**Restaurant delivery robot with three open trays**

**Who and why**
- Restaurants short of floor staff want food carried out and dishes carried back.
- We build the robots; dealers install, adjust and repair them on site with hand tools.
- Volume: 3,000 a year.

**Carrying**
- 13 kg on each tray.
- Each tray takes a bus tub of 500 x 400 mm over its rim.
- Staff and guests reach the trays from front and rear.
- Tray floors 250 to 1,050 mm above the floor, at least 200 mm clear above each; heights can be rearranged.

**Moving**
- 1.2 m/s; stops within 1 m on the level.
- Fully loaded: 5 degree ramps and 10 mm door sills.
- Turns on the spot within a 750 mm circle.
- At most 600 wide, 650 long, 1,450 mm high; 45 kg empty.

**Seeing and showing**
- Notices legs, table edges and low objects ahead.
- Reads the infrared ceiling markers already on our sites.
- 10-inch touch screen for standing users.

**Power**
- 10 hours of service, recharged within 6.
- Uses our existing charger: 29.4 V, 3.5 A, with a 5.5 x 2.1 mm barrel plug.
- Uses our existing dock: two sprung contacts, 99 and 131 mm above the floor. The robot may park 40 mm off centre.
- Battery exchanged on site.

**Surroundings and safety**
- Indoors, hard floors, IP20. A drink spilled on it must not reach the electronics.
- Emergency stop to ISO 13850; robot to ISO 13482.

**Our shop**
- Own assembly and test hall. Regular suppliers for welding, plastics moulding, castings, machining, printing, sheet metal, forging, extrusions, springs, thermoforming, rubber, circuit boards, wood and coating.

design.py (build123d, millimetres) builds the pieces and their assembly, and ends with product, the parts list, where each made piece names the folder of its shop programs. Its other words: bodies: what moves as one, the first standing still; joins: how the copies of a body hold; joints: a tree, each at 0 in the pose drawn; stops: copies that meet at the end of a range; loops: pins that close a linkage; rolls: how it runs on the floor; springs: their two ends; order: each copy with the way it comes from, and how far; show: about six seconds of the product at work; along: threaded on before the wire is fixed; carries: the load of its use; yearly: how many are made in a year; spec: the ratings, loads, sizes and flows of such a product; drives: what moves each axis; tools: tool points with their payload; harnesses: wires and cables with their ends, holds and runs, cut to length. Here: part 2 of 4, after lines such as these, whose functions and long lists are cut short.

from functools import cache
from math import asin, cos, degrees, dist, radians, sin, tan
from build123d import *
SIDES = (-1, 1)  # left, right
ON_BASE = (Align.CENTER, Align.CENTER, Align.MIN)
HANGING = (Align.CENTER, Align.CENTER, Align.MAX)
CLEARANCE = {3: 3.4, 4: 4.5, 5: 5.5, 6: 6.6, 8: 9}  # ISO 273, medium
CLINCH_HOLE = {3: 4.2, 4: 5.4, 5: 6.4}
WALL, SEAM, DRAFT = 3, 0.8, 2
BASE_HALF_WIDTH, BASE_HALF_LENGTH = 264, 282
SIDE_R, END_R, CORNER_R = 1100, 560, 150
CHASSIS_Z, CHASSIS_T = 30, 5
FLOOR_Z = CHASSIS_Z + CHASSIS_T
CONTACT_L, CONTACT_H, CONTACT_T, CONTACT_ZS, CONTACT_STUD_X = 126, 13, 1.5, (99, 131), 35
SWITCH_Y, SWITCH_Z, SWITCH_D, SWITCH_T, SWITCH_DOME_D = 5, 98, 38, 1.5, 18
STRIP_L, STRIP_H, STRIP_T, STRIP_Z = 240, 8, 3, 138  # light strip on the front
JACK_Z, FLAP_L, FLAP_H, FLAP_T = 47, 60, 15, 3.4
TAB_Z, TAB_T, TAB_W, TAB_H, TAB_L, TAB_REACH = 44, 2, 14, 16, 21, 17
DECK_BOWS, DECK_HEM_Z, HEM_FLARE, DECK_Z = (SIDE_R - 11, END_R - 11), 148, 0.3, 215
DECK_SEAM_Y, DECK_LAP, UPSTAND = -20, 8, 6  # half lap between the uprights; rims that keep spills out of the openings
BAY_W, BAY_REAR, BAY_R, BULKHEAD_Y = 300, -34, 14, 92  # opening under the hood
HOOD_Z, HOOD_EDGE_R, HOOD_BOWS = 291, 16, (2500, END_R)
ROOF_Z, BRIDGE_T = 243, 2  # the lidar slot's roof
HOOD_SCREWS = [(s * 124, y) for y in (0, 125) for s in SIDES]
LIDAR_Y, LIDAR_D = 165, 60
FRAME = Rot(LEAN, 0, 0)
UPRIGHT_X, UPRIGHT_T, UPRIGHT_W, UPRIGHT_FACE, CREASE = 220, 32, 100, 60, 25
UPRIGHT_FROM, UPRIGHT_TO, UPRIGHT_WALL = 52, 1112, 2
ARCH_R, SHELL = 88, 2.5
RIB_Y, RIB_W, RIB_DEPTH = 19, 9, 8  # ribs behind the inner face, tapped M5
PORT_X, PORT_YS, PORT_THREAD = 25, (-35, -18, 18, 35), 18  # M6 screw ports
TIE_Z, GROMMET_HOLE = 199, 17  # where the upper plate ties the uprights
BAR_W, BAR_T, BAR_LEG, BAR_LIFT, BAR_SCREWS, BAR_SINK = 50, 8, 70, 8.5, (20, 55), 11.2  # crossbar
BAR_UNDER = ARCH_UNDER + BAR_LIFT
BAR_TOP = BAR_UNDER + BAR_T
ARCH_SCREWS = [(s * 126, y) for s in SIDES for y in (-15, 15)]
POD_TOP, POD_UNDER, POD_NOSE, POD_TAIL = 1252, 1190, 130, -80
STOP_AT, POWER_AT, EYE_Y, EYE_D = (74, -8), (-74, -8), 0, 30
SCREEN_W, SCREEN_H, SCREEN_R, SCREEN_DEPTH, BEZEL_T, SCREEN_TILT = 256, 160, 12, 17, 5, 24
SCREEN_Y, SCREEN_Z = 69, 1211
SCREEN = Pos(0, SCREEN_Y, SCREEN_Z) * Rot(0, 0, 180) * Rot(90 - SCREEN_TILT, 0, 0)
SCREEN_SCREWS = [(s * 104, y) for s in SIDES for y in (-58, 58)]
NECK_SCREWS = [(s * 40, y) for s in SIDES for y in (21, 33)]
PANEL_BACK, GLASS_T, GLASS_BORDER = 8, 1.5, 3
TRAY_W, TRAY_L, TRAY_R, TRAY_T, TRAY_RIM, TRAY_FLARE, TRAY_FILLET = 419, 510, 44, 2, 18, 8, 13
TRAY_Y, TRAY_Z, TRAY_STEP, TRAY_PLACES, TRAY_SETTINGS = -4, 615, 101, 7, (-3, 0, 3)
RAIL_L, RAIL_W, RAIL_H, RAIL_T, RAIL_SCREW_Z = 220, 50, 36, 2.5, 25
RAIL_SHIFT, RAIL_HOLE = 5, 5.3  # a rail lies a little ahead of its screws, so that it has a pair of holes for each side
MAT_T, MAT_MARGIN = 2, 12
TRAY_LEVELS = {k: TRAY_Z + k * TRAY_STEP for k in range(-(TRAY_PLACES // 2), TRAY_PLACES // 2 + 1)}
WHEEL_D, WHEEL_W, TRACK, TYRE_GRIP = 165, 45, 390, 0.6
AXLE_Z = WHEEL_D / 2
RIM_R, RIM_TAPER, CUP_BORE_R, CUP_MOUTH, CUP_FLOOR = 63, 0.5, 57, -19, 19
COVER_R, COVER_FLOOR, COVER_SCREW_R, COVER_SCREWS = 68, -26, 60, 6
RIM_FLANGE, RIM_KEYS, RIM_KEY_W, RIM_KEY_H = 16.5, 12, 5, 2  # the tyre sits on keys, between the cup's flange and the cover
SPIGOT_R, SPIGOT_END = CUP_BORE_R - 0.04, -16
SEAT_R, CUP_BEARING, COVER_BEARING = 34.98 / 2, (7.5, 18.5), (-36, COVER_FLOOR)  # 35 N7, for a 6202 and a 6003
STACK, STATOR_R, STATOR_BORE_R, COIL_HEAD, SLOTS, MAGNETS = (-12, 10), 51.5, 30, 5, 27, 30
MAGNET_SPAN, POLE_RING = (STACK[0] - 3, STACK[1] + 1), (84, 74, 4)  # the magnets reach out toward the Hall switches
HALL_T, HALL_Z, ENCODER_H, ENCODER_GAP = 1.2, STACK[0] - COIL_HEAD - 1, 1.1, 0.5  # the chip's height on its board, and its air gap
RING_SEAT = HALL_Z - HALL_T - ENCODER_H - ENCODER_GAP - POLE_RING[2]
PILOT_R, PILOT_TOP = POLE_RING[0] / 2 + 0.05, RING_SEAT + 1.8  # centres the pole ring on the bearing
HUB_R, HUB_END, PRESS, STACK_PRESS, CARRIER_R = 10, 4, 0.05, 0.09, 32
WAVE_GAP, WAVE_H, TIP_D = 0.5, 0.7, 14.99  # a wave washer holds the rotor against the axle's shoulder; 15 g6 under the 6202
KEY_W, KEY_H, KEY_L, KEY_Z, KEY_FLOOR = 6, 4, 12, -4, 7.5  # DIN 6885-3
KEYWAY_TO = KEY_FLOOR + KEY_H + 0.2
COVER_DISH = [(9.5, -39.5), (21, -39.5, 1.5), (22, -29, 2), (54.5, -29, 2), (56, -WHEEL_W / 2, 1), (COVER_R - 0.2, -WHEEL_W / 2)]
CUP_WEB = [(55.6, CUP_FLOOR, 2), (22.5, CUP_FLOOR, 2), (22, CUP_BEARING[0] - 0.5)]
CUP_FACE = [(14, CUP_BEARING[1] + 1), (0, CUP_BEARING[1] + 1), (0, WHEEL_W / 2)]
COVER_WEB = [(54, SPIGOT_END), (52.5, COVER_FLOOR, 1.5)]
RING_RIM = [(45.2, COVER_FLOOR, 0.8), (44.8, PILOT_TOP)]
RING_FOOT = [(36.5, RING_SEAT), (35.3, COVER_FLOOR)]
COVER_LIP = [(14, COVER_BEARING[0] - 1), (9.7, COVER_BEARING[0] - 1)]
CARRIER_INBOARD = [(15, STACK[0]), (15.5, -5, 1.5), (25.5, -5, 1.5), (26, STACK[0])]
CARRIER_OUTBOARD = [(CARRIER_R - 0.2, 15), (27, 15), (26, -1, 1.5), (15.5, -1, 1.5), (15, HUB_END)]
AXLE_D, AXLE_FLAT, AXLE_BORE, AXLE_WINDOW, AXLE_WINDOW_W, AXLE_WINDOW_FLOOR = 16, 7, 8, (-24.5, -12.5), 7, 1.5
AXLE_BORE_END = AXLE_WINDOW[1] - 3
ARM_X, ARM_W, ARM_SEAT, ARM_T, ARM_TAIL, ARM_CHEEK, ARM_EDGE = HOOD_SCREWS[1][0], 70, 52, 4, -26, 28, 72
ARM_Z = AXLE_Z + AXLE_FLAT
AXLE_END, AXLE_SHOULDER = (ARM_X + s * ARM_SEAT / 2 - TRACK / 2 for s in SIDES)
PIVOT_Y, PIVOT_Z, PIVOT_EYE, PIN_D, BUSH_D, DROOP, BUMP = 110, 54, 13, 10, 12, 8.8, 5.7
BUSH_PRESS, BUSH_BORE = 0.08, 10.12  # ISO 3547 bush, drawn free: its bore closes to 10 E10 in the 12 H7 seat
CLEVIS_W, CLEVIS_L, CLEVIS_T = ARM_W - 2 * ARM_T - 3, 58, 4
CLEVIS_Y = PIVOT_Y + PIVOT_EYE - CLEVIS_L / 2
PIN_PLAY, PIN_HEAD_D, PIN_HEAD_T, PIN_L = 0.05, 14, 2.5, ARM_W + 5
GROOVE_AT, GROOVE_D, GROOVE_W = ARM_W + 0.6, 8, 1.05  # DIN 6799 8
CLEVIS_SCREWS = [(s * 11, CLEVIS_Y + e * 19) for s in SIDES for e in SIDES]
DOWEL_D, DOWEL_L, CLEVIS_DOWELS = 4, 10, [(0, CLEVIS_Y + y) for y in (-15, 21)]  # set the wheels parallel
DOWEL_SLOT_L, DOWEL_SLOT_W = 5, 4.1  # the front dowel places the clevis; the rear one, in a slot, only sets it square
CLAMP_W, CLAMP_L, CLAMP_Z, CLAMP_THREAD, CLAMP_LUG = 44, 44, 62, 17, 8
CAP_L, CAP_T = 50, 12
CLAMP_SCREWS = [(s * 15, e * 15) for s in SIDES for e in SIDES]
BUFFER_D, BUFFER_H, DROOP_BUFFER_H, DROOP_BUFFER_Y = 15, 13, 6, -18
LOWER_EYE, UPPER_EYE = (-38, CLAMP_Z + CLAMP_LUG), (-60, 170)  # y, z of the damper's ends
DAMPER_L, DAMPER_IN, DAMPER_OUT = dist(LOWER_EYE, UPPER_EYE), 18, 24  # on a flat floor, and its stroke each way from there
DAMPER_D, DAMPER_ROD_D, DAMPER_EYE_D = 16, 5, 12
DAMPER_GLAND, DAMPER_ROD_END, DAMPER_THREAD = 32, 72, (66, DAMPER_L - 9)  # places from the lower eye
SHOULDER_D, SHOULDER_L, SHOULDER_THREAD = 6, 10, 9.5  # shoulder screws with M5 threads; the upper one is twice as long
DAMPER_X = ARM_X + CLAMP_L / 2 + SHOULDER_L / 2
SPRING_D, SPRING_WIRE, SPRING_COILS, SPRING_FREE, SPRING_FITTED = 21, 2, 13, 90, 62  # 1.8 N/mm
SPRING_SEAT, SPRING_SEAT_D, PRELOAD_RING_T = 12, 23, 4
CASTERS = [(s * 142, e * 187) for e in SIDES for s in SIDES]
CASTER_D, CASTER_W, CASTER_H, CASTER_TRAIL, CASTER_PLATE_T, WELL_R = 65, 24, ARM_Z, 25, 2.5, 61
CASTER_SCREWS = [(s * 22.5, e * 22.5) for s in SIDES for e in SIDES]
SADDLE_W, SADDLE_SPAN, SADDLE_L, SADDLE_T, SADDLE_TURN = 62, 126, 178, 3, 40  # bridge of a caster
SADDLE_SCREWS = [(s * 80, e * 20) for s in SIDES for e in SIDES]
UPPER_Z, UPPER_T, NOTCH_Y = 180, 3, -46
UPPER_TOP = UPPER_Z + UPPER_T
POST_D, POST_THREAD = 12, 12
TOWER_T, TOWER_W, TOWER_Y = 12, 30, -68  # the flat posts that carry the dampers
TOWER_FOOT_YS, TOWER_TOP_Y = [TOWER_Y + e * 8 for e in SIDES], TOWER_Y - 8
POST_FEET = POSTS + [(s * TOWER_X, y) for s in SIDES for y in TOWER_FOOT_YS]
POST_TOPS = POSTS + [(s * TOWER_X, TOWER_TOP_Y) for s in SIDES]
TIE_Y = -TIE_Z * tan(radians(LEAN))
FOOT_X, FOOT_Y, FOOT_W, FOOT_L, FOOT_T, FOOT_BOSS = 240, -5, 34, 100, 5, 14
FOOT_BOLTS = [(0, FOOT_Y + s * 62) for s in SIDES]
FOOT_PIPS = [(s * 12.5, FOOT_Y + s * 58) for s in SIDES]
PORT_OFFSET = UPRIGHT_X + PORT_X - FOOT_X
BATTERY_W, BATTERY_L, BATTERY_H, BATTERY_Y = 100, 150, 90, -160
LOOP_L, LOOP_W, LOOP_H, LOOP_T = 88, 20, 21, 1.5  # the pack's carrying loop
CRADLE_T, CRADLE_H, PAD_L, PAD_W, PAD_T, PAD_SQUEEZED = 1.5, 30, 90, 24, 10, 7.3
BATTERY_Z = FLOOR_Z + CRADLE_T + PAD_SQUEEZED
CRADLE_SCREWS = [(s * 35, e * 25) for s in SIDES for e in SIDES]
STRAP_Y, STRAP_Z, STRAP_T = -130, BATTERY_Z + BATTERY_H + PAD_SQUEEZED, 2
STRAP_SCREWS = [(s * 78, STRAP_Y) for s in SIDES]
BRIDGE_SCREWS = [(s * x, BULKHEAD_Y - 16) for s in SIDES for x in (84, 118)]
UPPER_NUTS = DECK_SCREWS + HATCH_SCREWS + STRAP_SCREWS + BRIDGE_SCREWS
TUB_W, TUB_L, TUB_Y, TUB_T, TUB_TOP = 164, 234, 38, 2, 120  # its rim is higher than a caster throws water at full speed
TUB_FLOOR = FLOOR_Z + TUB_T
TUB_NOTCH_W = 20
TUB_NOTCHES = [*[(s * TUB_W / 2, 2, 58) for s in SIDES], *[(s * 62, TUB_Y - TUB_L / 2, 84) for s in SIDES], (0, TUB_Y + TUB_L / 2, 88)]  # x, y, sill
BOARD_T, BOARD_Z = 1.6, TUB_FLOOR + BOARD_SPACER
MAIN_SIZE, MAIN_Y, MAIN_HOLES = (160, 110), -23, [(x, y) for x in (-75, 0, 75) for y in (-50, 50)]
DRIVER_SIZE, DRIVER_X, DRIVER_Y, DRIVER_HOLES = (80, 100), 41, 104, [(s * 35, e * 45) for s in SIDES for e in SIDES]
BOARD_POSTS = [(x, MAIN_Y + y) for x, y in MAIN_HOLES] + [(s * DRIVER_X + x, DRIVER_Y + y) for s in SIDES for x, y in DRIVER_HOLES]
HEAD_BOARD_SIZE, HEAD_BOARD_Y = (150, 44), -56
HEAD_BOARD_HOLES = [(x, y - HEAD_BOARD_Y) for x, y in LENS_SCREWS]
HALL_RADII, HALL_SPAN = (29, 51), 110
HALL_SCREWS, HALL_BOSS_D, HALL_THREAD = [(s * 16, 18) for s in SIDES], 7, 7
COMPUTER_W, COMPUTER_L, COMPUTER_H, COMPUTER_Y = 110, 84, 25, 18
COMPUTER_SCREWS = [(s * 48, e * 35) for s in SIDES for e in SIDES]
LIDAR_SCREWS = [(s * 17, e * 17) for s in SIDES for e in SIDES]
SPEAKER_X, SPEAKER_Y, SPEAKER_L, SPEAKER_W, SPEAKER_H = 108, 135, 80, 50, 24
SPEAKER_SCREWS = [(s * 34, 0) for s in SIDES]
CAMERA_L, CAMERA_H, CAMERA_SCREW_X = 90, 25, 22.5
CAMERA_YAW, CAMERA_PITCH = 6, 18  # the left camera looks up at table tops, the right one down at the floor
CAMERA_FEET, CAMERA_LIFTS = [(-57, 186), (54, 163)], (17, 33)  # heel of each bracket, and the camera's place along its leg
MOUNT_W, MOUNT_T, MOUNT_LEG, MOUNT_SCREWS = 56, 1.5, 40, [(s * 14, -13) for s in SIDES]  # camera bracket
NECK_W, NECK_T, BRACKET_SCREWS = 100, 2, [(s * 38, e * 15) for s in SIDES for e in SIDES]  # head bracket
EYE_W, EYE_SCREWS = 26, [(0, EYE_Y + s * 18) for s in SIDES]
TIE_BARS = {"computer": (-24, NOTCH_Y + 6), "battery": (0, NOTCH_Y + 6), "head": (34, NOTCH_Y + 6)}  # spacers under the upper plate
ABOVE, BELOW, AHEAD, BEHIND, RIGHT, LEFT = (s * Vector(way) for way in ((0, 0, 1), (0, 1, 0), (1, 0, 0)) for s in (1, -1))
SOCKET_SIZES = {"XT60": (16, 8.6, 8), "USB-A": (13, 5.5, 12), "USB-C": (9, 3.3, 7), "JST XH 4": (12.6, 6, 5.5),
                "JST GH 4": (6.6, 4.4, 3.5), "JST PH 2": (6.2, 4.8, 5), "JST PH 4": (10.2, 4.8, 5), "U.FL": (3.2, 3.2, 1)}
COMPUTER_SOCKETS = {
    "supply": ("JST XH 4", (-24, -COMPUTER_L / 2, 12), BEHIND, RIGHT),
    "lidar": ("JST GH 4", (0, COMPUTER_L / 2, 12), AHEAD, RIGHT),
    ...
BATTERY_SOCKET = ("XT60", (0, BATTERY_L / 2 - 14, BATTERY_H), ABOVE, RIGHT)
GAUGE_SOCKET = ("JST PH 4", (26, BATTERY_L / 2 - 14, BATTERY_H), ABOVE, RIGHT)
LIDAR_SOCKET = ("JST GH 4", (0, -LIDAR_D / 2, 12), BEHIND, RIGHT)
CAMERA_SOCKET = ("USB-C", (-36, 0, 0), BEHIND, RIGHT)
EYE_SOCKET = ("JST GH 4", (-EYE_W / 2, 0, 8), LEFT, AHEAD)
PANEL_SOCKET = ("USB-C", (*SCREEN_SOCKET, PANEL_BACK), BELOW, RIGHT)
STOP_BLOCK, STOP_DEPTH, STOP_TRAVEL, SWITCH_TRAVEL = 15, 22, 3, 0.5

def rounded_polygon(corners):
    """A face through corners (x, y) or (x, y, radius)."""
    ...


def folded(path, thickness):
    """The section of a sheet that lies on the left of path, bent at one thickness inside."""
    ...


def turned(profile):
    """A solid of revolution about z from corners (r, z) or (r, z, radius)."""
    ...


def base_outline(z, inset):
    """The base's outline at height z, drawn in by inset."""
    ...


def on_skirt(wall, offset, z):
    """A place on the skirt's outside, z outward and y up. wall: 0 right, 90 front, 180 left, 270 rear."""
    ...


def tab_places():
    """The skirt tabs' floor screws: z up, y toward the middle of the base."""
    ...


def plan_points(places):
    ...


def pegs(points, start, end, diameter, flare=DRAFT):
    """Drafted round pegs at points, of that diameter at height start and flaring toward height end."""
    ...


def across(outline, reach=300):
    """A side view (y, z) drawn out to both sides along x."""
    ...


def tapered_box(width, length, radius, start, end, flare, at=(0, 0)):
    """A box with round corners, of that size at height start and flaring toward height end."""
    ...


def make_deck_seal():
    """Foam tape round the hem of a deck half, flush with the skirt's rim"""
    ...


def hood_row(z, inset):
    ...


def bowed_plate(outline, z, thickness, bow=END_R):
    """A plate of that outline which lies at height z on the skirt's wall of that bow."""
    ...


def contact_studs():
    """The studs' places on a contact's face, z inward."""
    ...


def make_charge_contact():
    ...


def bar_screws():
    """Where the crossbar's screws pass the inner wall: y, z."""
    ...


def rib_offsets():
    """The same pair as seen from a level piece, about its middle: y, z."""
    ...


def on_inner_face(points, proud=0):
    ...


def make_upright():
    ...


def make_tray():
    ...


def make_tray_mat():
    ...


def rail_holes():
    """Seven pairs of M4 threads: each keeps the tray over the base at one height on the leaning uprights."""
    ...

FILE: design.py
def make_tray_rail():
    half = [(RAIL_L / 2, -5), (RAIL_L / 2, 13, 4), (45, RAIL_H, 20)]
    with BuildPart() as rail:
        section = folded([(-RAIL_W, -RAIL_T), (0, -RAIL_T), (0, RAIL_H + 1)], RAIL_T)
        extrude(Plane.XZ * section, amount=RAIL_L, both=True)
        add(across(rounded_polygon(half + [(-y, *rest) for y, *rest in half[::-1]])), mode=Mode.INTERSECT)
        fillet(rail.edges().filter_by(Axis.Z).group_by(Axis.X)[0], 6)
        with Locations(rail_holes()):
            Hole(2)
        with Locations([Pos(0, s * (y - RAIL_SHIFT), RAIL_SCREW_Z + z) * Rot(0, 90, 0) for s in SIDES for y, z in rib_offsets()]):
            Hole(RAIL_HOLE / 2, 2 * RAIL_T)
    return rail.part


# Hub motor


def rim_seat(flange_r):
    """The cup's outside from the flange's edge to the tyre's seat: r, z, radius."""
    return [(flange_r, RIM_FLANGE), (RIM_R + RIM_TAPER, RIM_FLANGE, 0.8)]


def rim_keys():
    """Ribs along the tyre's seat, which carry the torque."""
    with BuildPart() as keys:
        with PolarLocations(RIM_R, RIM_KEYS):
            add(tapered_box(2 * RIM_KEY_H, RIM_KEY_W, 1, CUP_MOUTH + 1, RIM_FLANGE, 1))
    return keys.part


def make_rotor_cup():
    shoulder, (seat_from, seat_to) = MAGNET_SPAN[1], CUP_BEARING
    with BuildPart() as cup:
        add(turned([(RIM_R, CUP_MOUTH), (CUP_BORE_R + 0.5, CUP_MOUTH), (CUP_BORE_R, CUP_MOUTH + 0.5), (CUP_BORE_R, shoulder),
                    (55.8, shoulder), *CUP_WEB, (SEAT_R + 0.5, seat_from - 0.5), (SEAT_R, seat_from), (SEAT_R, seat_to),
                    (14.5, seat_to), *CUP_FACE, (COVER_R, WHEEL_W / 2), *rim_seat(COVER_R)]))
        add(rim_keys())
        with Locations((0, 0, CUP_MOUTH)), PolarLocations(COVER_SCREW_R, COVER_SCREWS):
            Hole(1.5, 8)
    return cup.part


def make_motor_cover():
    seat_from, seat_to = COVER_BEARING
    with BuildPart() as cover:
        add(turned([*COVER_DISH, (COVER_R, CUP_MOUTH), (SPIGOT_R, CUP_MOUTH), (SPIGOT_R, SPIGOT_END - 0.5), (SPIGOT_R - 0.5, SPIGOT_END),
                    *COVER_WEB, *RING_RIM, (PILOT_R + 0.5, PILOT_TOP), (PILOT_R, PILOT_TOP - 0.5), (PILOT_R, RING_SEAT), *RING_FOOT,
                    (SEAT_R + 0.5, seat_to), (SEAT_R, seat_to - 0.5), (SEAT_R, seat_from), (14.5, seat_from), *COVER_LIP]))
        with PolarLocations(COVER_SCREW_R, COVER_SCREWS):
            Hole(CLEARANCE[3] / 2)
    return cover.part


def hall_bosses():
    return pegs(HALL_SCREWS, HALL_Z, -4, HALL_BOSS_D, 1.5)


def make_stator_carrier():
    start, end = STACK
    with BuildPart() as carrier:
        add(turned([(HUB_R, HUB_END), (HUB_R, start + 0.5), (HUB_R + 0.5, start), *CARRIER_INBOARD,
                    (STATOR_BORE_R - 0.5, start), (STATOR_BORE_R, start + 0.5), (STATOR_BORE_R, end), (CARRIER_R, end), *CARRIER_OUTBOARD]))
        Box(KEY_W, KEYWAY_TO, WHEEL_W, align=(Align.CENTER, Align.MIN, Align.CENTER), mode=Mode.SUBTRACT)
        add(hall_bosses())
        with Locations([(x, y, HALL_Z) for x, y in HALL_SCREWS]):
            Hole(1.5, HALL_THREAD)
    return carrier.part


def axle_profile():
    """Radius and z of the axle's corners, from the clamp end to the tip."""
    clamp, hub, tip = AXLE_D / 2, HUB_R + PRESS / 2, CUP_BEARING[1] - 0.5
    step = CUP_BEARING[0] - WAVE_GAP
    return [(clamp - 1, AXLE_END), (clamp, AXLE_END + 1), (clamp, -42), (8.5, -41), (8.5, COVER_FLOOR), (hub - 0.3, COVER_FLOOR),
            (hub, COVER_FLOOR + 1), (hub, HUB_END), (11.5, HUB_END), (11.5, HUB_END + 2), (10.7, step),
            (TIP_D / 2, step), (TIP_D / 2, tip - 1), (7, tip)]


def make_axle():
    profile, bore, (window_from, window_to) = axle_profile(), AXLE_BORE / 2, AXLE_WINDOW
    bore_wall = [(0, AXLE_BORE_END + bore * tan(radians(20))), (bore, AXLE_BORE_END), (bore, AXLE_END + 0.8), (bore + 0.8, AXLE_END)]
    with BuildPart() as axle:
        add(turned([*profile, (0, profile[-1][1]), *bore_wall]))
        with Locations((0, AXLE_FLAT, AXLE_SHOULDER)):
            Box(AXLE_D, 2, ARM_W + 1, align=(Align.CENTER, Align.MIN, Align.MAX), mode=Mode.SUBTRACT)
        with BuildSketch(Plane((0, AXLE_WINDOW_FLOOR, (window_from + window_to) / 2), x_dir=(0, 0, 1), z_dir=(0, 1, 0))):
            SlotOverall(window_to - window_from, AXLE_WINDOW_W)
        extrude(amount=AXLE_D, mode=Mode.SUBTRACT)
        add(make_stator_key(), mode=Mode.SUBTRACT)
    return axle.part


def make_stator_key():
    with BuildPart() as key:
        with BuildSketch(Plane((0, KEY_FLOOR, KEY_Z), x_dir=(0, 0, 1), z_dir=(0, 1, 0))):
            SlotOverall(KEY_L, KEY_W)
        extrude(amount=KEY_H)
    return key.part


def make_tyre():
    half, tread = WHEEL_W / 2, WHEEL_D / 2
    grooves = [point for z in (-8, 8) for point in ((tread, z - 1.5), (tread - 1.2, z - 0.6), (tread - 1.2, z + 0.6), (tread, z + 1.5))]
    with BuildPart() as tyre:
        add(turned([(RIM_R - TYRE_GRIP, CUP_MOUTH), (COVER_R + 0.2, CUP_MOUTH), (COVER_R + 0.6, -half), (tread, -half, 10), *grooves,
                    (tread, half, 10), (COVER_R + 0.6, half), (COVER_R + 0.2, RIM_FLANGE), (RIM_R + RIM_TAPER - TYRE_GRIP, RIM_FLANGE, 1)]))
        add(rim_keys(), mode=Mode.SUBTRACT)
    return tyre.part


# Suspension


def make_swing_arm():
    half, top, bottom, nose = ARM_W / 2, ARM_Z + ARM_T, PIVOT_Z - PIVOT_EYE, PIVOT_Y + PIVOT_EYE
    with BuildPart() as arm:
        section = folded([(half, bottom - 1), (half, top), (-half, top), (-half, bottom - 1)], ARM_T)
        extrude(Plane.XZ * section, amount=nose + 1, dir=(0, 1, 0))
        cheek = [(ARM_CHEEK, top + 1), (ARM_CHEEK, ARM_EDGE, 10), (PIVOT_Y - PIVOT_EYE, bottom, 20), (nose, bottom, 12), (nose, top + 1)]
        add(across(rounded_polygon(cheek)), mode=Mode.INTERSECT)
        with BuildSketch(Plane.XY.offset(ARM_Z)):
            with Locations((0, ARM_TAIL)):
                RectangleRounded(ARM_SEAT, PIVOT_Y - ARM_TAIL, 3, align=(Align.CENTER, Align.MIN))
            with Locations(CLAMP_SCREWS):
                Circle(CLEARANCE[6] / 2, mode=Mode.SUBTRACT)
        extrude(amount=ARM_T)
        with Locations(Pos(0, PIVOT_Y, PIVOT_Z) * Rot(0, 90, 0)):
            Hole(PIN_D / 2)
    return arm.part


def clamp_section():
    """A saddle for the axle, with a lug behind it for the damper."""
    half, top, tail, lug = CLAMP_W / 2, ARM_Z - 1, LOWER_EYE[0] - CLAMP_LUG, LOWER_EYE[1] + CLAMP_LUG
    with BuildSketch() as section:
        add(rounded_polygon([(-half, top, 1), (-half, lug, 3), (tail, lug, 6), (tail, CLAMP_Z, 6), (half, CLAMP_Z, 3), (half, top, 1)]))
        with Locations((0, AXLE_Z)):
            Circle(AXLE_D / 2, mode=Mode.SUBTRACT)
        Polygon((-AXLE_D / 2, AXLE_Z), (AXLE_D / 2, AXLE_Z), (AXLE_D / 2 + 0.8, top), (-AXLE_D / 2 - 0.8, top), align=None, mode=Mode.SUBTRACT)
    return section.sketch


def make_axle_clamp():
    with BuildPart() as clamp:
        add(across(clamp_section(), CLAMP_L / 2))
        with Locations([(x, y, ARM_Z - 1) for x, y in CLAMP_SCREWS]):
            Hole(3, CLAMP_THREAD)
        with Locations([Pos(s * CLAMP_L / 2, *LOWER_EYE) * Rot(0, 90, 0) for s in SIDES]):  # in both ends, so that it serves both sides
            Hole(2.5, POST_THREAD)
    return clamp.part


def make_clamp_cap():
    """Backs the swing arm where the clamp screws draw it onto the axle's flat."""
    with BuildPart() as cap:
        Box(CAP_L, CLAMP_W, CAP_T, align=ON_BASE)
        with Locations(CLAMP_SCREWS):
            Hole(CLEARANCE[6] / 2)
    return cap.part


def make_clevis():
    half, top, (heel, toe) = CLEVIS_W / 2, PIVOT_Z + PIVOT_EYE, (CLEVIS_Y + e * CLEVIS_L / 2 for e in SIDES)
    ear = [(toe, CHASSIS_Z), (toe, top, 12), (PIVOT_Y - PIVOT_EYE, top, 12), (heel, PIVOT_Z, 8), (heel, CHASSIS_Z)]
    rear_dowel, front_dowel = CLEVIS_DOWELS
    with BuildPart() as clevis:
        section = folded([(-half, top + 1), (-half, FLOOR_Z), (half, FLOOR_Z), (half, top + 1)], CLEVIS_T)
        extrude(Plane.XZ * section, amount=2 * PIVOT_Y, dir=(0, 1, 0))
        add(across(rounded_polygon(ear)), mode=Mode.INTERSECT)
        for points, diameter in ((CLEVIS_SCREWS, CLINCH_HOLE[5]), ([front_dowel], DOWEL_D)):
            with Locations(points):
                Hole(diameter / 2, PIVOT_Z)
        with BuildSketch(Plane.XY.offset(FLOOR_Z)):
            with Locations(rear_dowel):
                SlotOverall(DOWEL_SLOT_L, DOWEL_SLOT_W, rotation=90)
        extrude(amount=CLEVIS_T, mode=Mode.SUBTRACT)
        with Locations(Pos(0, PIVOT_Y, PIVOT_Z) * Rot(0, 90, 0)):
            Hole(BUSH_D / 2)
    return clevis.part


def make_pivot_pin():
    shank, head = (PIN_D - PIN_PLAY) / 2, PIN_HEAD_D / 2
    with BuildPart() as pin:
        add(turned([(0, -PIN_HEAD_T), (head, -PIN_HEAD_T), (head, 0), (shank, 0), (shank, PIN_L - 1), (shank - 0.6, PIN_L), (0, PIN_L)]))
        add(tube(PIN_HEAD_D, GROOVE_D, GROOVE_AT, GROOVE_AT + GROOVE_W), mode=Mode.SUBTRACT)
    return pin.part


def make_damper_post():
    """Carries a damper's upper eye, and the upper plate."""
    with BuildPart() as post:
        with Locations((0, TOWER_Y, FLOOR_Z)):
            Box(TOWER_T, TOWER_W, UPPER_Z - FLOOR_Z, align=ON_BASE)
        with Locations([(0, y, FLOOR_Z) for y in TOWER_FOOT_YS] + [(0, TOWER_TOP_Y, UPPER_Z)]):
            Hole(2.5, POST_THREAD)
        with Locations(Pos(0, *UPPER_EYE) * Rot(0, 90, 0)):
            Hole(2.5)
    return post.part


def make_wheel_spring():
    return tube(SPRING_D, SPRING_D - 2 * SPRING_WIRE, 0, SPRING_FITTED)


# Chassis


def bridge_places():
    """Each caster bridge lies across its corner of the base."""
    return [Pos(x, y) * Rot(0, 0, SADDLE_TURN if x * y < 0 else -SADDLE_TURN) for x, y in CASTERS]


def at_arms(points):
    return [(s * ARM_X + x, y) for s in SIDES for x, y in points]


def make_caster_bridge():
    half = [(SADDLE_SPAN / 2, CASTER_H), (SADDLE_SPAN / 2, FLOOR_Z), (SADDLE_L / 2, FLOOR_Z)]
    with BuildPart() as bridge:
        extrude(Plane.XZ * folded([(-x, z) for x, z in half[::-1]] + half, SADDLE_T), amount=SADDLE_W / 2, both=True)
        with Locations(SADDLE_SCREWS + CASTER_SCREWS):
            Hole(CLINCH_HOLE[5] / 2, 2 * CASTER_H)
    return bridge.part


def chassis_screws():
    """Where M5 screws pass up through the chassis, the caster bridges and the clevises."""
    return plan_points(place * Pos(x, y) for place in bridge_places() for x, y in SADDLE_SCREWS) + at_arms(CLEVIS_SCREWS)


def chassis_threads():
    return {3: BOARD_POSTS, 4: [(x, BATTERY_Y + y) for x, y in CRADLE_SCREWS] + at_arms([(0, DROOP_BUFFER_Y)])}


def make_chassis_plate():
    holes = {CLEARANCE[5]: chassis_screws() + POST_FEET, CLEARANCE[4]: plan_points(tab_places()), **chassis_threads(),
             CLEARANCE[8]: [(s * FOOT_X + x, y) for s in SIDES for x, y in FOOT_BOLTS],
             5.3: [(s * FOOT_X + x, y) for s in SIDES for x, y in FOOT_PIPS]}
    with BuildPart() as plate:
        with BuildSketch(Plane.XY.offset(CHASSIS_Z)):
            add(base_outline(0, 1))
            with Locations(CASTERS):
                Circle(WELL_R, mode=Mode.SUBTRACT)
            for inner, width in ((COVER_FLOOR - 7, WHEEL_D + 4), (COVER_BEARING[0] - 7, 48), (AXLE_END - 9, AXLE_D + 3)):
                outer = WHEEL_W / 2 + 3  # the whole hub motor passes, with its axle
                with Locations([(s * (TRACK + inner + outer) / 2, 0) for s in SIDES]):
                    RectangleRounded(outer - inner, width, 5, mode=Mode.SUBTRACT)
            with Locations((0, 215)), GridLocations(12, 0, 7, 1):  # air inlet
                SlotOverall(44, 6, rotation=90, mode=Mode.SUBTRACT)
            for diameter, points in [*holes.items(), (DOWEL_D, at_arms(CLEVIS_DOWELS))]:
                with Locations(points):
                    Circle(diameter / 2, mode=Mode.SUBTRACT)
        extrude(amount=CHASSIS_T)
    return plate.part


def unit_screws():
    """Where M3 screws pass up through the upper plate into computer, lidar and loudspeakers."""
    return ([(x, COMPUTER_Y + y) for x, y in COMPUTER_SCREWS] + [(x, LIDAR_Y + y) for x, y in LIDAR_SCREWS]
            + [(s * SPEAKER_X + x, SPEAKER_Y + y) for s in SIDES for x, y in SPEAKER_SCREWS])


def make_upper_plate():
    root, finger, notch, top = UPRIGHT_X - 12, 17, BATTERY_W / 2 + 6, TIE_Z + 10
    reach = RIB_Y + 9
    half = [(notch, NOTCH_Y, 10), (notch, -198, 5), (116, -198, 24), (180, -142, 20), (180, TIE_Y - reach, 8), (root, TIE_Y - reach),
            (root, TIE_Y + reach), (180, TIE_Y + reach, 8), (180, 166, 14), (90, 204, 30)]
    holes = {CLEARANCE[5]: POST_TOPS, CLEARANCE[4]: [*HOOD_SCREWS[:2], *TIE_BARS.values()], CLEARANCE[3]: unit_screws(),
             CLINCH_HOLE[4]: UPPER_NUTS}
    with BuildPart() as plate:
        section = folded([(root, UPPER_Z), (UPRIGHT_X, UPPER_Z), (UPRIGHT_X, top)], UPPER_T)
        for e in SIDES:
            extrude(Plane.XZ.offset(-TIE_Y - e * reach) * section, amount=finger, dir=(0, -e, 0))
        with Locations([Pos(UPRIGHT_X, TIE_Y + y, TIE_Z + z) * Rot(0, 90, 0) for y, z in rib_offsets()]):
            Hole(CLEARANCE[5] / 2, 2 * UPPER_T)
        mirror(about=Plane.YZ)
        with BuildSketch(Plane.XY.offset(UPPER_Z)):
            add(rounded_polygon(half + [(-x, *rest) for x, *rest in half[::-1]]))
            with Locations([(s * SPEAKER_X, SPEAKER_Y) for s in SIDES]), GridLocations(9, 0, 5, 1):
                SlotOverall(36, 5, rotation=90, mode=Mode.SUBTRACT)
            for diameter, points in holes.items():
                with Locations(points):
                    Circle(diameter / 2, mode=Mode.SUBTRACT)
        extrude(amount=UPPER_T)
    return plate.part


def make_deck_post():
    length = UPPER_Z - FLOOR_Z
    with BuildPart() as post:
        Cylinder(POST_D / 2, length, align=ON_BASE)
        chamfer(post.edges().filter_by(GeomType.CIRCLE), 0.5)
        with Locations((0, 0, 0), (0, 0, length)):
            Hole(2.5, POST_THREAD)
    return post.part


def tub_notches():
    return [tapered_box(TUB_NOTCH_W, TUB_NOTCH_W, 1, sill, TUB_TOP + 1, 3, (x, y)) for x, y, sill in TUB_NOTCHES]


def make_board_tub():
    """Keeps what the wheels throw up, and what lies on the chassis, from the boards. The cables leave through notches in its rim."""
    with BuildPart() as tub:
        add(tapered_box(TUB_W + 2 * TUB_T, TUB_L + 2 * TUB_T, 4 + TUB_T, FLOOR_Z, TUB_TOP, 1, (0, TUB_Y)))
        fillet(tub.edges().group_by(Axis.Z)[0], 1 + TUB_T)
        add(tapered_box(TUB_W, TUB_L, 4, TUB_FLOOR, TUB_TOP + 1, 1, (0, TUB_Y)), mode=Mode.SUBTRACT)
        fillet(tub.edges().filter_by_position(Axis.Z, TUB_FLOOR - 0.01, TUB_FLOOR + 0.01), 1)
        add(tub_notches(), mode=Mode.SUBTRACT)
        with Locations([(x, y, TUB_FLOOR) for x, y in BOARD_POSTS]):
            Hole(CLEARANCE[3] / 2, 2 * TUB_T)
    return tub.part


def in_tub(x, y):
    return abs(x) < TUB_W / 2 and abs(y - TUB_Y) < TUB_L / 2


def make_skirt_tab():
    heel, lean = WALL + 0.05 - TAB_REACH, tan(radians(DRAFT))
    with BuildPart() as tab:
        add(across(folded([(heel + TAB_H * lean, TAB_H), (heel, 0), (heel + TAB_L, 0)], TAB_T), TAB_W / 2))
        with Locations(Pos(), Pos(0, heel + (TAB_Z - FLOOR_Z) * lean, TAB_Z - FLOOR_Z - WALL * lean) * Rot(90 - DRAFT, 0, 0)):
            Hole(CLINCH_HOLE[4] / 2, 2 * TAB_T)
    return tab.part


def foot_pocket():
    with BuildPart() as pocket:
        add(tapered_box(FOOT_W - 9, FOOT_L - 8, 4, FLOOR_Z, 70, -3, (0, FOOT_Y)))
        split(bisect_by=Plane(FRAME).offset(UPRIGHT_FROM - FOOT_T), keep=Keep.BOTTOM)
        fillet(pocket.faces().sort_by(Axis.Z)[-1].edges(), 1.5)
    return pocket.part


def foot_casting():
    """A hollow shoe whose top is square to the leaning upright."""
    with BuildPart() as foot:
        add(tapered_box(FOOT_W - 1, FOOT_L, 7, FLOOR_Z, 70, -DRAFT, (0, FOOT_Y)))
        split(bisect_by=Plane(FRAME).offset(UPRIGHT_FROM), keep=Keep.BOTTOM)
        add(tapered_box(FOOT_W, FOOT_L + 44, 9, FLOOR_Z, FLOOR_Z + 4, -1.2, (0, FOOT_Y)))
        add(pegs(FOOT_BOLTS, FLOOR_Z + FOOT_BOSS, FLOOR_Z, 16))
        add(pegs(FOOT_PIPS, FLOOR_Z, FLOOR_Z - 3, 5, -3))  # dowel pips
        add(foot_pocket(), mode=Mode.SUBTRACT)
        add(pegs(FOOT_BOLTS, FLOOR_Z + FOOT_BOSS, FLOOR_Z, 5, 2.5), mode=Mode.SUBTRACT)
    return foot.part


def foot_holes():
    """Two rows of holes, so that one foot serves both sides."""
    return [FRAME * Pos(s * PORT_OFFSET, y, UPRIGHT_FROM) for s in SIDES for y in PORT_YS]


def make_upright_foot():
    with BuildPart() as foot:
        add(foot_casting())
        with Locations(FOOT_BOLTS):
            Hole(4, 2 * FLOOR_Z)
        with Locations(foot_holes()):
            Hole(CLEARANCE[6] / 2, FOOT_T + 1)
    return foot.part


def make_battery_cradle():
    x, y = (size / 2 + CRADLE_T + 0.5 for size in (BATTERY_W, BATTERY_L))
    with BuildPart() as cradle:
        extrude(Plane.XZ * folded([(-x, CRADLE_H), (-x, 0), (x, 0), (x, CRADLE_H)], CRADLE_T), amount=y - 8, both=True)
        add(across(folded([(-y, CRADLE_H), (-y, 0), (y, 0), (y, CRADLE_H)], CRADLE_T), x - 8))
        with Locations(CRADLE_SCREWS):
            Hole(CLEARANCE[4] / 2)
    return cradle.part

def make_battery_strap():
    half = [(BATTERY_W / 2, STRAP_Z), (BATTERY_W / 2, UPPER_TOP), (STRAP_SCREWS[1][0] + 9, UPPER_TOP)]
    with BuildPart() as strap:
        extrude(Plane.XZ.offset(-STRAP_Y) * folded([(-x, z) for x, z in half[::-1]] + half, STRAP_T), amount=PAD_W / 2 + 1, both=True)
        ends = strap.edges().filter_by(Axis.Z).group_by(Axis.X)
        fillet(ends[0] + ends[-1], 6)
        with Locations([(x, y, UPPER_TOP) for x, y in STRAP_SCREWS]):
            Hole(CLEARANCE[4] / 2, 2 * STRAP_T)
    return strap.part


def make_battery_pad():
    with BuildPart() as pad:
        with BuildSketch():
            RectangleRounded(PAD_L, PAD_W, 2)
        extrude(amount=PAD_T)
    return pad.part


def mount_places():
    """The heel of each camera bracket, turned a little outward. The left one stands turned round, so that its leg leans back."""
    return [Pos(x, y, ROOF_Z) * Rot(0, 0, 90 - s * (90 + CAMERA_YAW)) for s, (x, y) in zip(SIDES, CAMERA_FEET)]


def on_mount_leg(lift):
    """A place on the front of the bracket's leg, with y out of it."""
    return Rot(-CAMERA_PITCH, 0, 0) * Pos(0, 0, lift)


def mount_screws():
    return plan_points(place * Pos(x, y) for place in mount_places() for x, y in MOUNT_SCREWS)


def make_sensor_bridge():
    """The lidar slot's back wall and roof; it carries the depth cameras and the hood."""
    _, half, _, front, corner = hood_row(ROOF_Z, WALL + 2)
    under, leg = ROOF_Z - BRIDGE_T, BAY_W / 2 - BAY_R - 4
    with BuildPart() as bridge:
        add(across(folded([(BULKHEAD_Y - 24, UPPER_TOP), (BULKHEAD_Y, UPPER_TOP), (BULKHEAD_Y, under), (front + 1, under)], BRIDGE_T), half + 1))
        plan = [(half - 1, 0), (half - 1, front - 26, corner), (55, front - 1, 200)]
        extrude(rounded_polygon(plan + [(-x, *rest) for x, *rest in plan[::-1]]), amount=HOOD_Z, dir=(0, 0, 1), mode=Mode.INTERSECT)
        with Locations([(x, BULKHEAD_Y, DECK_Z + UPSTAND + 1) for x in (-leg - 70, leg + 70)] + [(0, BULKHEAD_Y, DECK_Z - WALL)]):
            Box(140, 60, 50, align=HANGING, mode=Mode.SUBTRACT)
        with Locations(BRIDGE_SCREWS + HOOD_SCREWS[2:]):
            Hole(CLEARANCE[4] / 2, HOOD_Z)
        with Locations(mount_screws()):
            Hole(CLEARANCE[3] / 2, HOOD_Z)
    return bridge.part


def make_camera_bracket():
    tip = on_mount_leg(MOUNT_LEG).position
    with BuildPart() as bracket:
        add(across(folded([(-20, 0), (0, 0), (tip.Y, tip.Z)], MOUNT_T), MOUNT_W / 2))
        with Locations(MOUNT_SCREWS):
            Hole(CLINCH_HOLE[3] / 2)
        with Locations([on_mount_leg(lift) * Pos(s * CAMERA_SCREW_X, 0) * Rot(90, 0, 0) for lift in CAMERA_LIFTS for s in SIDES]):
            Hole(CLEARANCE[3] / 2, 2 * MOUNT_T)
    return bracket.part


# Inside the head


def crossbar_holes():
    """Holes down through the bar's top, by diameter; 3 and 4 are threads."""
    return {3: EYE_SCREWS, 4: BRACKET_SCREWS, 4.2: ARCH_SCREWS}


def make_crossbar():
    with BuildPart() as bar:
        with BuildSketch(Plane.XZ):
            for grow, mode in ((RIB_DEPTH + BAR_T, Mode.ADD), (RIB_DEPTH, Mode.SUBTRACT)):
                x, top, end = UPRIGHT_X + grow, BAR_UNDER + grow - RIB_DEPTH, UPRIGHT_TO - BAR_LEG
                add(rounded_polygon([(-x, end), (x, end), (x, top, ARCH_R + grow), (-x, top, ARCH_R + grow)]), mode=mode)
        extrude(amount=BAR_W / 2, both=True)
        for diameter, points in crossbar_holes().items():
            with Locations([(x, y, BAR_TOP) for x, y in points]):
                Hole(diameter / 2, 2 * BAR_T)
        with Locations([Pos(0, y, z) * Rot(0, 90, 0) for y, z in bar_screws()]):
            Hole(2.5, BASE_HALF_WIDTH)
    return bar.part


def make_head_bracket():
    knee = SCREEN_Y - (BAR_TOP - SCREEN_Z) * tan(radians(SCREEN_TILT))
    tip = (SCREEN * Pos(0, 39)).position
    with BuildPart() as bracket:
        add(across(folded([(-BAR_W / 2, BAR_TOP), (knee, BAR_TOP), (tip.Y, tip.Z)], NECK_T), NECK_W / 2))
        for size, points in ((4, BRACKET_SCREWS), (3, EYE_SCREWS)):
            with Locations([(x, y, BAR_TOP) for x, y in points]):
                Hole(CLEARANCE[size] / 2, 2 * NECK_T)
        with Locations([SCREEN * Pos(x, y) for x, y in NECK_SCREWS]):
            Hole(CLINCH_HOLE[4] / 2, 2 * NECK_T)
    return bracket.part


# Bare boards


def bare_board(size, holes, peg_holes=()):
    with BuildPart() as board:
        with BuildSketch():
            RectangleRounded(*size, 3)
            with Locations(holes):
                Circle(1.6, mode=Mode.SUBTRACT)
            for peg in peg_holes:
                with Locations(peg):
                    Circle(1.5, mode=Mode.SUBTRACT)
        extrude(amount=BOARD_T)
    return board.part


def make_main_board():
    return bare_board(MAIN_SIZE, MAIN_HOLES)


def make_driver_board():
    return bare_board(DRIVER_SIZE, DRIVER_HOLES, [(s * 8, -12) for s in SIDES])  # Mega-Fit header


def make_head_board():
    return bare_board(HEAD_BOARD_SIZE, HEAD_BOARD_HOLES)


def make_hall_board():
    inner, outer = HALL_RADII
    with BuildPart() as board:
        with BuildSketch():
            Circle(outer)
            Circle(inner, mode=Mode.SUBTRACT)
            reach = 2 * outer * tan(radians(HALL_SPAN / 2))
            Polygon((0, 0), (reach, 2 * outer), (-reach, 2 * outer), align=None, mode=Mode.INTERSECT)
            for screw_at in map(Vector, HALL_SCREWS):
                SlotCenterPoint(screw_at * 1.3, screw_at, HALL_BOSS_D + 2)
            with Locations(HALL_SCREWS):
                Circle(1.6, mode=Mode.SUBTRACT)
        extrude(amount=HALL_T)
    return board.part


# Bought units, outsides only


def tube(outside, inside, start, end):
    return turned([(inside / 2, start), (outside / 2, start), (outside / 2, end), (inside / 2, end)])


def stepped(steps, bore=0):
    """A round piece from steps (diameter, from, to) that follow each other along z."""
    corners = [(diameter / 2, z) for diameter, *span in steps for z in span]
    return turned([(bore / 2, corners[0][1]), *corners, (bore / 2, corners[-1][1])])


def socket_room(kind, mouth, out, row):
    with BuildPart() as room:
        with Locations(Plane(mouth, x_dir=row, z_dir=out)):
            Box(*SOCKET_SIZES[kind], align=HANGING)
    return room.part


def make_stator_stack():
    with BuildPart() as stack:
        with BuildSketch(Plane.XY.offset(STACK[0])):
            Circle(STATOR_R)
            Circle(STATOR_R - 2.5, mode=Mode.SUBTRACT)
            with PolarLocations(STATOR_R, SLOTS, 180 / SLOTS):
                Rectangle(8, 2, mode=Mode.SUBTRACT)
            with PolarLocations(42, SLOTS):
                Rectangle(16, 4)
            Circle(35)
            Circle(STATOR_BORE_R - STACK_PRESS / 2, mode=Mode.SUBTRACT)
        extrude(amount=STACK[1] - STACK[0])
        chamfer(stack.edges().filter_by(GeomType.CIRCLE).sort_by(SortBy.RADIUS)[:2], 0.5)
    return stack.part


def make_stator_winding():
    length, middle = STACK[1] - STACK[0], sum(STACK) / 2
    with BuildPart() as coil:
        with BuildSketch(Plane.YZ.offset(36)):
            with Locations((0, middle)):
                RectangleRounded(7.8, length + 2 * COIL_HEAD, 2)
                Rectangle(4, length, mode=Mode.SUBTRACT)
        extrude(amount=12)
    with BuildPart() as winding:
        add(tube(73, 66, STACK[0] - 4.5, STACK[0] - 0.5))
        with PolarLocations(0, SLOTS):
            add(coil.part)
    return winding.part


def make_magnet_ring():
    with BuildPart() as ring:
        with BuildSketch(Plane.XY.offset(MAGNET_SPAN[0])):
            Circle(CUP_BORE_R - 0.03)
            Circle(CUP_BORE_R - 2.5, mode=Mode.SUBTRACT)
            with PolarLocations(STATOR_R + 2, MAGNETS):
                Rectangle(3, 10)
        extrude(amount=MAGNET_SPAN[1] - MAGNET_SPAN[0])
        chamfer(ring.edges().filter_by(GeomType.CIRCLE).sort_by(SortBy.RADIUS)[-2:], 0.5)
    return ring.part


def bearing_ring(outside, inside, span):
    with BuildPart() as ring:
        add(tube(outside, inside, 0, span[1] - span[0]))
        chamfer(ring.edges().filter_by(GeomType.CIRCLE), 0.3)
    return ring.part


def make_buffer(height):
    return stepped([(4, -5, 0), (BUFFER_D, 0, height)])


def damper_end(body, z):
    """That part of the damper, with its bushed eye at height z."""
    with BuildPart() as end:
        add(body)
        with Locations(Pos(0, 0, z) * Rot(0, 90, 0)):
            Cylinder(DAMPER_EYE_D / 2, SHOULDER_L - 2)
            Cylinder(4.5, SHOULDER_L - 0.2)
            Hole(SHOULDER_D / 2 + 0.03, SHOULDER_L)
    return end.part


def make_damper_tube():
    start, neck = DAMPER_THREAD
    with BuildPart() as body:
        add(stepped([(DAMPER_D - 1, DAMPER_GLAND, start), (DAMPER_D, start, neck), (7, neck, DAMPER_L - 4)]))
        add(stepped([(DAMPER_ROD_D + 0.06, DAMPER_GLAND, DAMPER_ROD_END + DAMPER_IN)]), mode=Mode.SUBTRACT)
    return damper_end(body.part, DAMPER_L)


def make_damper_rod():
    under = SPRING_SEAT - 2
    return damper_end(stepped([(7, 4, under), (SPRING_SEAT_D, under, SPRING_SEAT), (DAMPER_ROD_D, SPRING_SEAT, DAMPER_ROD_END)]), 0)


def make_caster_plate():
    with BuildPart() as plate:
        with BuildSketch(Plane.XY.offset(CASTER_H)):
            RectangleRounded(58, 58, 6)
            with Locations(CASTER_SCREWS):
                Circle(CLEARANCE[5] / 2, mode=Mode.SUBTRACT)
        extrude(amount=-CASTER_PLATE_T)
        add(stepped([(16, 69, 71), (10, 71, 78), (44, 78, CASTER_H - 1)]))
    return plate.part


def make_caster_fork():
    hub = CASTER_D / 2
    with BuildPart() as fork:
        add(across(rounded_polygon([(16, 74), (-22, 74), (-CASTER_TRAIL - 13, hub - 9, 8), (-CASTER_TRAIL + 7, hub - 9, 8)]), CASTER_W / 2 + 4))
        Box(CASTER_W + 3, 120, 71.05, align=ON_BASE, mode=Mode.SUBTRACT)
        add(tube(46, 10.1, 71.05, 77.97))
        Hole(5.05, CASTER_H)
        with Locations(Pos(0, -CASTER_TRAIL, hub) * Rot(0, 90, 0)):
            Cylinder(4, CASTER_W + 11)
    return fork.part


def make_caster_wheel():
    half = [(4.04, CASTER_W / 2 + 1.3), (10, CASTER_W / 2 + 1.3), (12, 8), (22, 8), (24, CASTER_W / 2), (CASTER_D / 2, CASTER_W / 2, 6)]
    return turned(half + [(r, -z, *rest) for r, z, *rest in half[::-1]])


def make_battery():
    with BuildPart() as battery:
        Box(BATTERY_W, BATTERY_L, BATTERY_H, align=ON_BASE)
        fillet(battery.edges().filter_by(Axis.Z), 8)
        with BuildSketch(Plane.XZ):
            for inset, mode in ((0, Mode.ADD), (LOOP_T, Mode.SUBTRACT)):
                x, top = LOOP_L / 2 - inset, BATTERY_H + LOOP_H - inset
                add(rounded_polygon([(-x, BATTERY_H), (x, BATTERY_H), (x, top, 14 - inset), (-x, top, 14 - inset)]), mode=mode)
        extrude(amount=LOOP_W / 2, both=True)
        add([socket_room(*BATTERY_SOCKET), socket_room(*GAUGE_SOCKET)], mode=Mode.SUBTRACT)
        with Locations(BATTERY_SOCKET[1]):  # XT60 female: each live contact lies deep in its own bore of the insulator
            Box(13.4, 6, SOCKET_SIZES["XT60"][2], align=HANGING)
            with GridLocations(7.2, 0, 2, 1):
                Hole(1.8, 7.5)
    return battery.part


def make_computer():
    with BuildPart() as computer:
        Box(COMPUTER_W, COMPUTER_L, COMPUTER_H, align=ON_BASE)
        fillet(computer.edges().filter_by(Axis.Z), 3)
        with BuildSketch(Plane(origin=(0, -10, COMPUTER_H))):  # heat sink round its fan
            with GridLocations(7, 0, 15, 1):
                Rectangle(2, 58)
            Circle(24)
            Circle(22.5, mode=Mode.SUBTRACT)
            Circle(9)
            with PolarLocations(14, 9):
                Rectangle(14, 1.2, rotation=25)
        extrude(amount=12)
        with Locations(COMPUTER_SCREWS):
            Hole(1.5, 7)
        add([socket_room(*socket) for socket in COMPUTER_SOCKETS.values()], mode=Mode.SUBTRACT)
    return computer.part


def make_lidar():
    with BuildPart() as lidar:
        add(turned([(0, 0), (LIDAR_D / 2, 0), (LIDAR_D / 2, 35), (28, 35), (26, 55, 3), (0, 55)]))
        with Locations(LIDAR_SCREWS):
            Hole(1.5, 7)
        add(socket_room(*LIDAR_SOCKET), mode=Mode.SUBTRACT)
    return lidar.part


def make_loudspeaker():
    with BuildPart() as speaker:
        Box(SPEAKER_L, SPEAKER_W, SPEAKER_H, align=ON_BASE)
        fillet(speaker.edges().filter_by(Axis.Z), 5)
        Cone(21, 8, 6, align=ON_BASE, mode=Mode.SUBTRACT)
        with Locations(SPEAKER_SCREWS):
            Hole(1.5, 7)
    return speaker.part


def make_depth_camera():
    with BuildPart() as camera:
        with BuildSketch(Plane.XZ):
            RectangleRounded(CAMERA_L, CAMERA_H, 9)
        extrude(amount=-CAMERA_H)
        with Locations([Pos(x, CAMERA_H, 0) * Rot(90, 0, 0) for x in (-30, -8, 18, 32)]):
            Hole(4.5, 1.5)
        with Locations([Pos(s * CAMERA_SCREW_X, 0, 0) * Rot(90, 0, 0) for s in SIDES]):
            Hole(1.5, 6)
        add(socket_room(*CAMERA_SOCKET), mode=Mode.SUBTRACT)
    return camera.part


def make_ceiling_camera():
    with BuildPart() as camera:
        Box(EYE_W, EYE_W, 16, align=ON_BASE)
        Box(10, BAR_W - 4, 2, align=ON_BASE)
        Cylinder(8, 31, align=ON_BASE)
        with Locations([(x, y - EYE_Y) for x, y in EYE_SCREWS]):
            Hole(CLEARANCE[3] / 2)
        add(socket_room(*EYE_SOCKET), mode=Mode.SUBTRACT)
    return camera.part


def make_touch_screen():
    front = SCREEN_DEPTH + BEZEL_T
    with BuildPart() as screen:
        with BuildSketch(Plane.XY.offset(front)):
            RectangleRounded(SCREEN_W - 2 * GLASS_BORDER, SCREEN_H - 2 * GLASS_BORDER, SCREEN_R - GLASS_BORDER)
        extrude(amount=-GLASS_T)
        with Locations((0, 0, PANEL_BACK)):
            Box(235, 143, front - GLASS_T - PANEL_BACK, align=ON_BASE)
            with Locations(SCREEN_SCREWS):
                Hole(1.5, 5)
        add(socket_room(*PANEL_SOCKET), mode=Mode.SUBTRACT)
    return screen.part


def make_stop_switch():
    with BuildPart() as switch:
        add(stepped([(22, -14, 0), (29, 0, 4)]))
        add(stepped([(26.1, 0.5, 4)]), mode=Mode.SUBTRACT)
        Box(STOP_BLOCK, STOP_BLOCK, STOP_DEPTH, align=HANGING)
    return switch.part


def make_stop_mushroom():
    return turned([(0, 0.5 + STOP_TRAVEL), (13, 0.5 + STOP_TRAVEL), (13, 4 + STOP_TRAVEL), (15.5, 9, 2), (15.5, 21, 4), (0, 22)])


def make_charge_jack():
    with BuildPart() as jack:  # barrel socket 5.5 x 2.1
        add(stepped([(6.5, -13, -8), (8, -8, 0), (10, 0, 2)]))
        add(stepped([(5.7, -9, 2)]), mode=Mode.SUBTRACT)
        add(stepped([(2, -9, 1)]))
    return jack.part


def make_light_strip():
    return bowed_plate(tapered_box(STRIP_L, STRIP_H, 3, -16, 5, 0), STRIP_Z, STRIP_T)


def make_main_switch():
    """A membrane key on the skirt's outside: only its leads pass the wall, behind which the upright stands."""
    with BuildPart() as switch:
        add(bowed_plate(stepped([(SWITCH_D, -1, 2 * SWITCH_T)]), SWITCH_Z, SWITCH_T, SIDE_R))
        add(stepped([(SWITCH_DOME_D + 0.1, SWITCH_T - 2 * SWITCH_TRAVEL, SWITCH_T + 1)]), mode=Mode.SUBTRACT)
    return switch.part


def tie_mount(height):
    """A self-adhesive mount; the cable lies on it along y, and the tie passes through its eye."""
    with BuildPart() as mount:
        Box(16, 16, 1.5, align=ON_BASE)
        Box(6, 9, height, align=ON_BASE)
        with Locations((0, 0, height - 2.4)):
            Box(6, 5, 1.8, mode=Mode.SUBTRACT)
    return mount.part


# Fasteners


def screw(size, length, head, key=0, point=0):
    """head: its corners (r, z) from the shank outward and up. key: hexagon socket across flats, else a cross recess."""
    lead, top = min(0.12 * size, 0.6), head[-1][1]
    with BuildPart() as part:
        tip = [(0.1 * size, -length), (size / 2, point - length)] if point else [(size / 2 - lead, -length), (size / 2, lead - length)]
        add(turned([(0, -length), *tip, *head, (0, top)]))
        with BuildSketch(Plane.XY.offset(top)):
            if key:
                RegularPolygon(key / 2, 6, major_radius=False)
            else:
                Rectangle(0.9 * size, 0.22 * size)
                Rectangle(0.22 * size, 0.9 * size)
        extrude(amount=-0.4 * size, mode=Mode.SUBTRACT)
    return part.part


@cache
def button_screw(size, length):
    radius, key = {4: (3.8, 2.5), 5: (4.75, 3), 8: (7, 5)}[size]  # ISO 7380
    return screw(size, length, [(size / 2, 0), (radius, 0), (radius, 0.08 * size), (0.9 * radius, 0.22 * size), (0.43 * radius, 0.55 * size)], key)


@cache
def pan_screw(size, length, point=0):
    radius = 0.93 * size  # ISO 7045 and ISO 7049
    return screw(size, length, [(size / 2, 0), (radius, 0), (radius, 0.36 * size), (0.57 * radius, 0.8 * size)], point=point)


def shoulder_screw(length):
    return screw(5, length + SHOULDER_THREAD, [(2.5, -length), (SHOULDER_D / 2, -length), (SHOULDER_D / 2, 0), (5, 0), (5, 4), (4.5, 4.5)], 3)


def hexagon(flats, height, bore, stud=0):
    """A nut or spacer; with stud, a spacer with a tapped foot and a threaded stud on top."""
    with BuildPart() as part:
        with BuildSketch():
            RegularPolygon(flats / 2, 6, major_radius=False)
        extrude(amount=height)
        Hole(bore / 2, 2 * bore if stud else height)
        if stud:
            with Locations((0, 0, height)):
                Cylinder(bore / 2, stud, align=ON_BASE)
    return part.part


def make_lock_nut():
    with BuildPart() as nut:  # ISO 10511 M4
        add(hexagon(7, 3.2, 4))
        add(tube(6.2, 4, 3.2, 5))
    return nut.part


def make_pin_clip():
    with BuildPart() as clip:  # DIN 6799 8
        add(tube(16, 8, 0, 1))
        with Locations((6, 0)):
            Box(12, 6.5, 2, mode=Mode.SUBTRACT)
    return clip.part


# The restaurant's things on the trays


def open_box(width, length, height, radius, flare, ribs=()):
    with BuildPart() as box:
        add(tapered_box(width, length, radius, height, 0, -flare))
        for down in ribs:
            add(tapered_box(width + 24, length + 24, radius + 12, height - down - 9, height - down, -10))
        add(tapered_box(width - 5, length - 5, radius - 2.5, height, 2.5, -flare), mode=Mode.SUBTRACT)
    return box.part


def make_spray_bottle():
    return turned([(0, 0), (42, 0, 6), (42, 110, 30), (17, 160, 40), (14, 190), (0, 190)])


def make_spray_head():
    with BuildPart() as head:
        add(stepped([(28, 190, 218)]))
        add(across(rounded_polygon([(-38, 220, 3), (-16, 214), (40, 216, 3), (25, 241, 12), (-34, 238, 5)]), 12))
    return head.part


# Places of the copies

DOWN = Rot(180, 0, 0)


def at(points, z, turn=Rot()):
    return [Pos(x, y, z) * turn for x, y in points]


def facing(s, x, y, z):
    """A place on side s with z outward and y up."""
    return Location(Plane((s * x, y, z), x_dir=(0, s, 0), z_dir=(s, 0, 0)))


def on_uprights(points, proud=0):
    """Those points on both uprights, proud of their inner faces, with z toward the trays."""
    return [upright * place for upright in UPRIGHTS for place in on_inner_face(points, proud)]


def post_foot(x, y):
    """The height on which a tie post stands."""
    return TUB_FLOOR if in_tub(x, y) else FLOOR_Z


HUBS = [facing(s, TRACK / 2, 0, AXLE_Z) for s in SIDES]
ARMS = [Pos(s * ARM_X, 0, 0) for s in SIDES]
PINS = [facing(s, ARM_X - ARM_W / 2, PIVOT_Y, PIVOT_Z) for s in SIDES]
DAMPERS = [Location(Plane((s * DAMPER_X, *LOWER_EYE), x_dir=RIGHT, z_dir=Vector(0, *UPPER_EYE) - Vector(0, *LOWER_EYE))) for s in SIDES]
UPRIGHTS = [FRAME * Rot(0, 0, 90 - 90 * s) * Pos(UPRIGHT_X, 0, 0) for s in SIDES]
TRAY_ZS = [TRAY_LEVELS[k] for k in TRAY_SETTINGS]
SPARE_ZS = [z for z in TRAY_LEVELS.values() if z not in TRAY_ZS]
LOW_LOAD, _, TOP_LOAD = (z + TRAY_T + MAT_T for z in TRAY_ZS)
CONTACTS = [on_skirt(270, 0, z) for z in CONTACT_ZS]
CONTACT_STUDS = [contact * stud for contact in CONTACTS for stud in contact_studs()]
SWITCH, JACK, STRIP = on_skirt(0, SWITCH_Y, SWITCH_Z), on_skirt(270, 0, JACK_Z), on_skirt(90, 0, STRIP_Z)
STOP, POWER = (FRAME * Pos(*spot, POD_TOP) for spot in (STOP_AT, POWER_AT))
DISPLAY, EYE = FRAME * SCREEN, FRAME * Pos(0, EYE_Y, BAR_TOP + NECK_T)
BATTERY, COMPUTER, LIDAR = Pos(0, BATTERY_Y, BATTERY_Z), Pos(0, COMPUTER_Y, UPPER_TOP), Pos(0, LIDAR_Y, UPPER_TOP)
CAMERAS = [place * on_mount_leg(lift) * side for place, lift, side in zip(mount_places(), CAMERA_LIFTS, (Pos(0, -MOUNT_T) * Rot(0, 0, 180), Pos()))]

if __name__ == "__main__":
    tray, mat, rail, contact, deck_seal = make_tray(), make_tray_mat(), make_tray_rail(), make_charge_contact(), make_deck_seal()
    upright, foot, post, tab, pad = make_upright(), make_upright_foot(), make_deck_post(), make_skirt_tab(), make_battery_pad()
    cup, cover, carrier, axle, tyre = make_rotor_cup(), make_motor_cover(), make_stator_carrier(), make_axle(), make_tyre()
    stack, winding, magnets, hall_board = make_stator_stack(), make_stator_winding(), make_magnet_ring(), make_hall_board()
    arm, clamp, clevis, pin = make_swing_arm(), make_axle_clamp(), make_clevis(), make_pivot_pin()
    saddle, caster_plate, fork, caster_wheel = make_caster_bridge(), make_caster_plate(), make_caster_fork(), make_caster_wheel()
    driver, speaker, camera, camera_bracket = make_driver_board(), make_loudspeaker(), make_depth_camera(), make_camera_bracket()
    buffer, droop_buffer = make_buffer(BUFFER_H), make_buffer(DROOP_BUFFER_H)
    lock_nut, key, clamp_cap = make_lock_nut(), make_stator_key(), make_clamp_cap()
    cup_inner, cup_outer = bearing_ring(21.4, 15, CUP_BEARING), bearing_ring(35, 21.5, CUP_BEARING)
    cover_inner, cover_outer = bearing_ring(22.8, 17, COVER_BEARING), bearing_ring(35, 22.9, COVER_BEARING)
    pole_ring, wave_washer = tube(*POLE_RING[:2], RING_SEAT, RING_SEAT + POLE_RING[2]), tube(21, 15.4, 0, WAVE_H)
    damper_post, damper_tube, damper_rod, spring = make_damper_post(), make_damper_tube(), make_damper_rod(), make_wheel_spring()
    preload_ring, eye_spacer = tube(SPRING_SEAT_D, DAMPER_D, 0, PRELOAD_RING_T), tube(10, SHOULDER_D + 0.2, 0, SHOULDER_L)
    bush = stepped([(BUSH_D + BUSH_PRESS, -6, 0), (18, 0, 1)], BUSH_BORE)
    grommet = stepped([(19, -UPRIGHT_WALL - 1.5, -UPRIGHT_WALL), (GROMMET_HOLE, -UPRIGHT_WALL, 0), (19, 0, 1.5)], 14.5)
    cap_screw, clamp_screw = (screw(6, length, [(3, 0), (5, 0), (5, 5.4), (4.5, 6)], 5) for length in (20, 30))
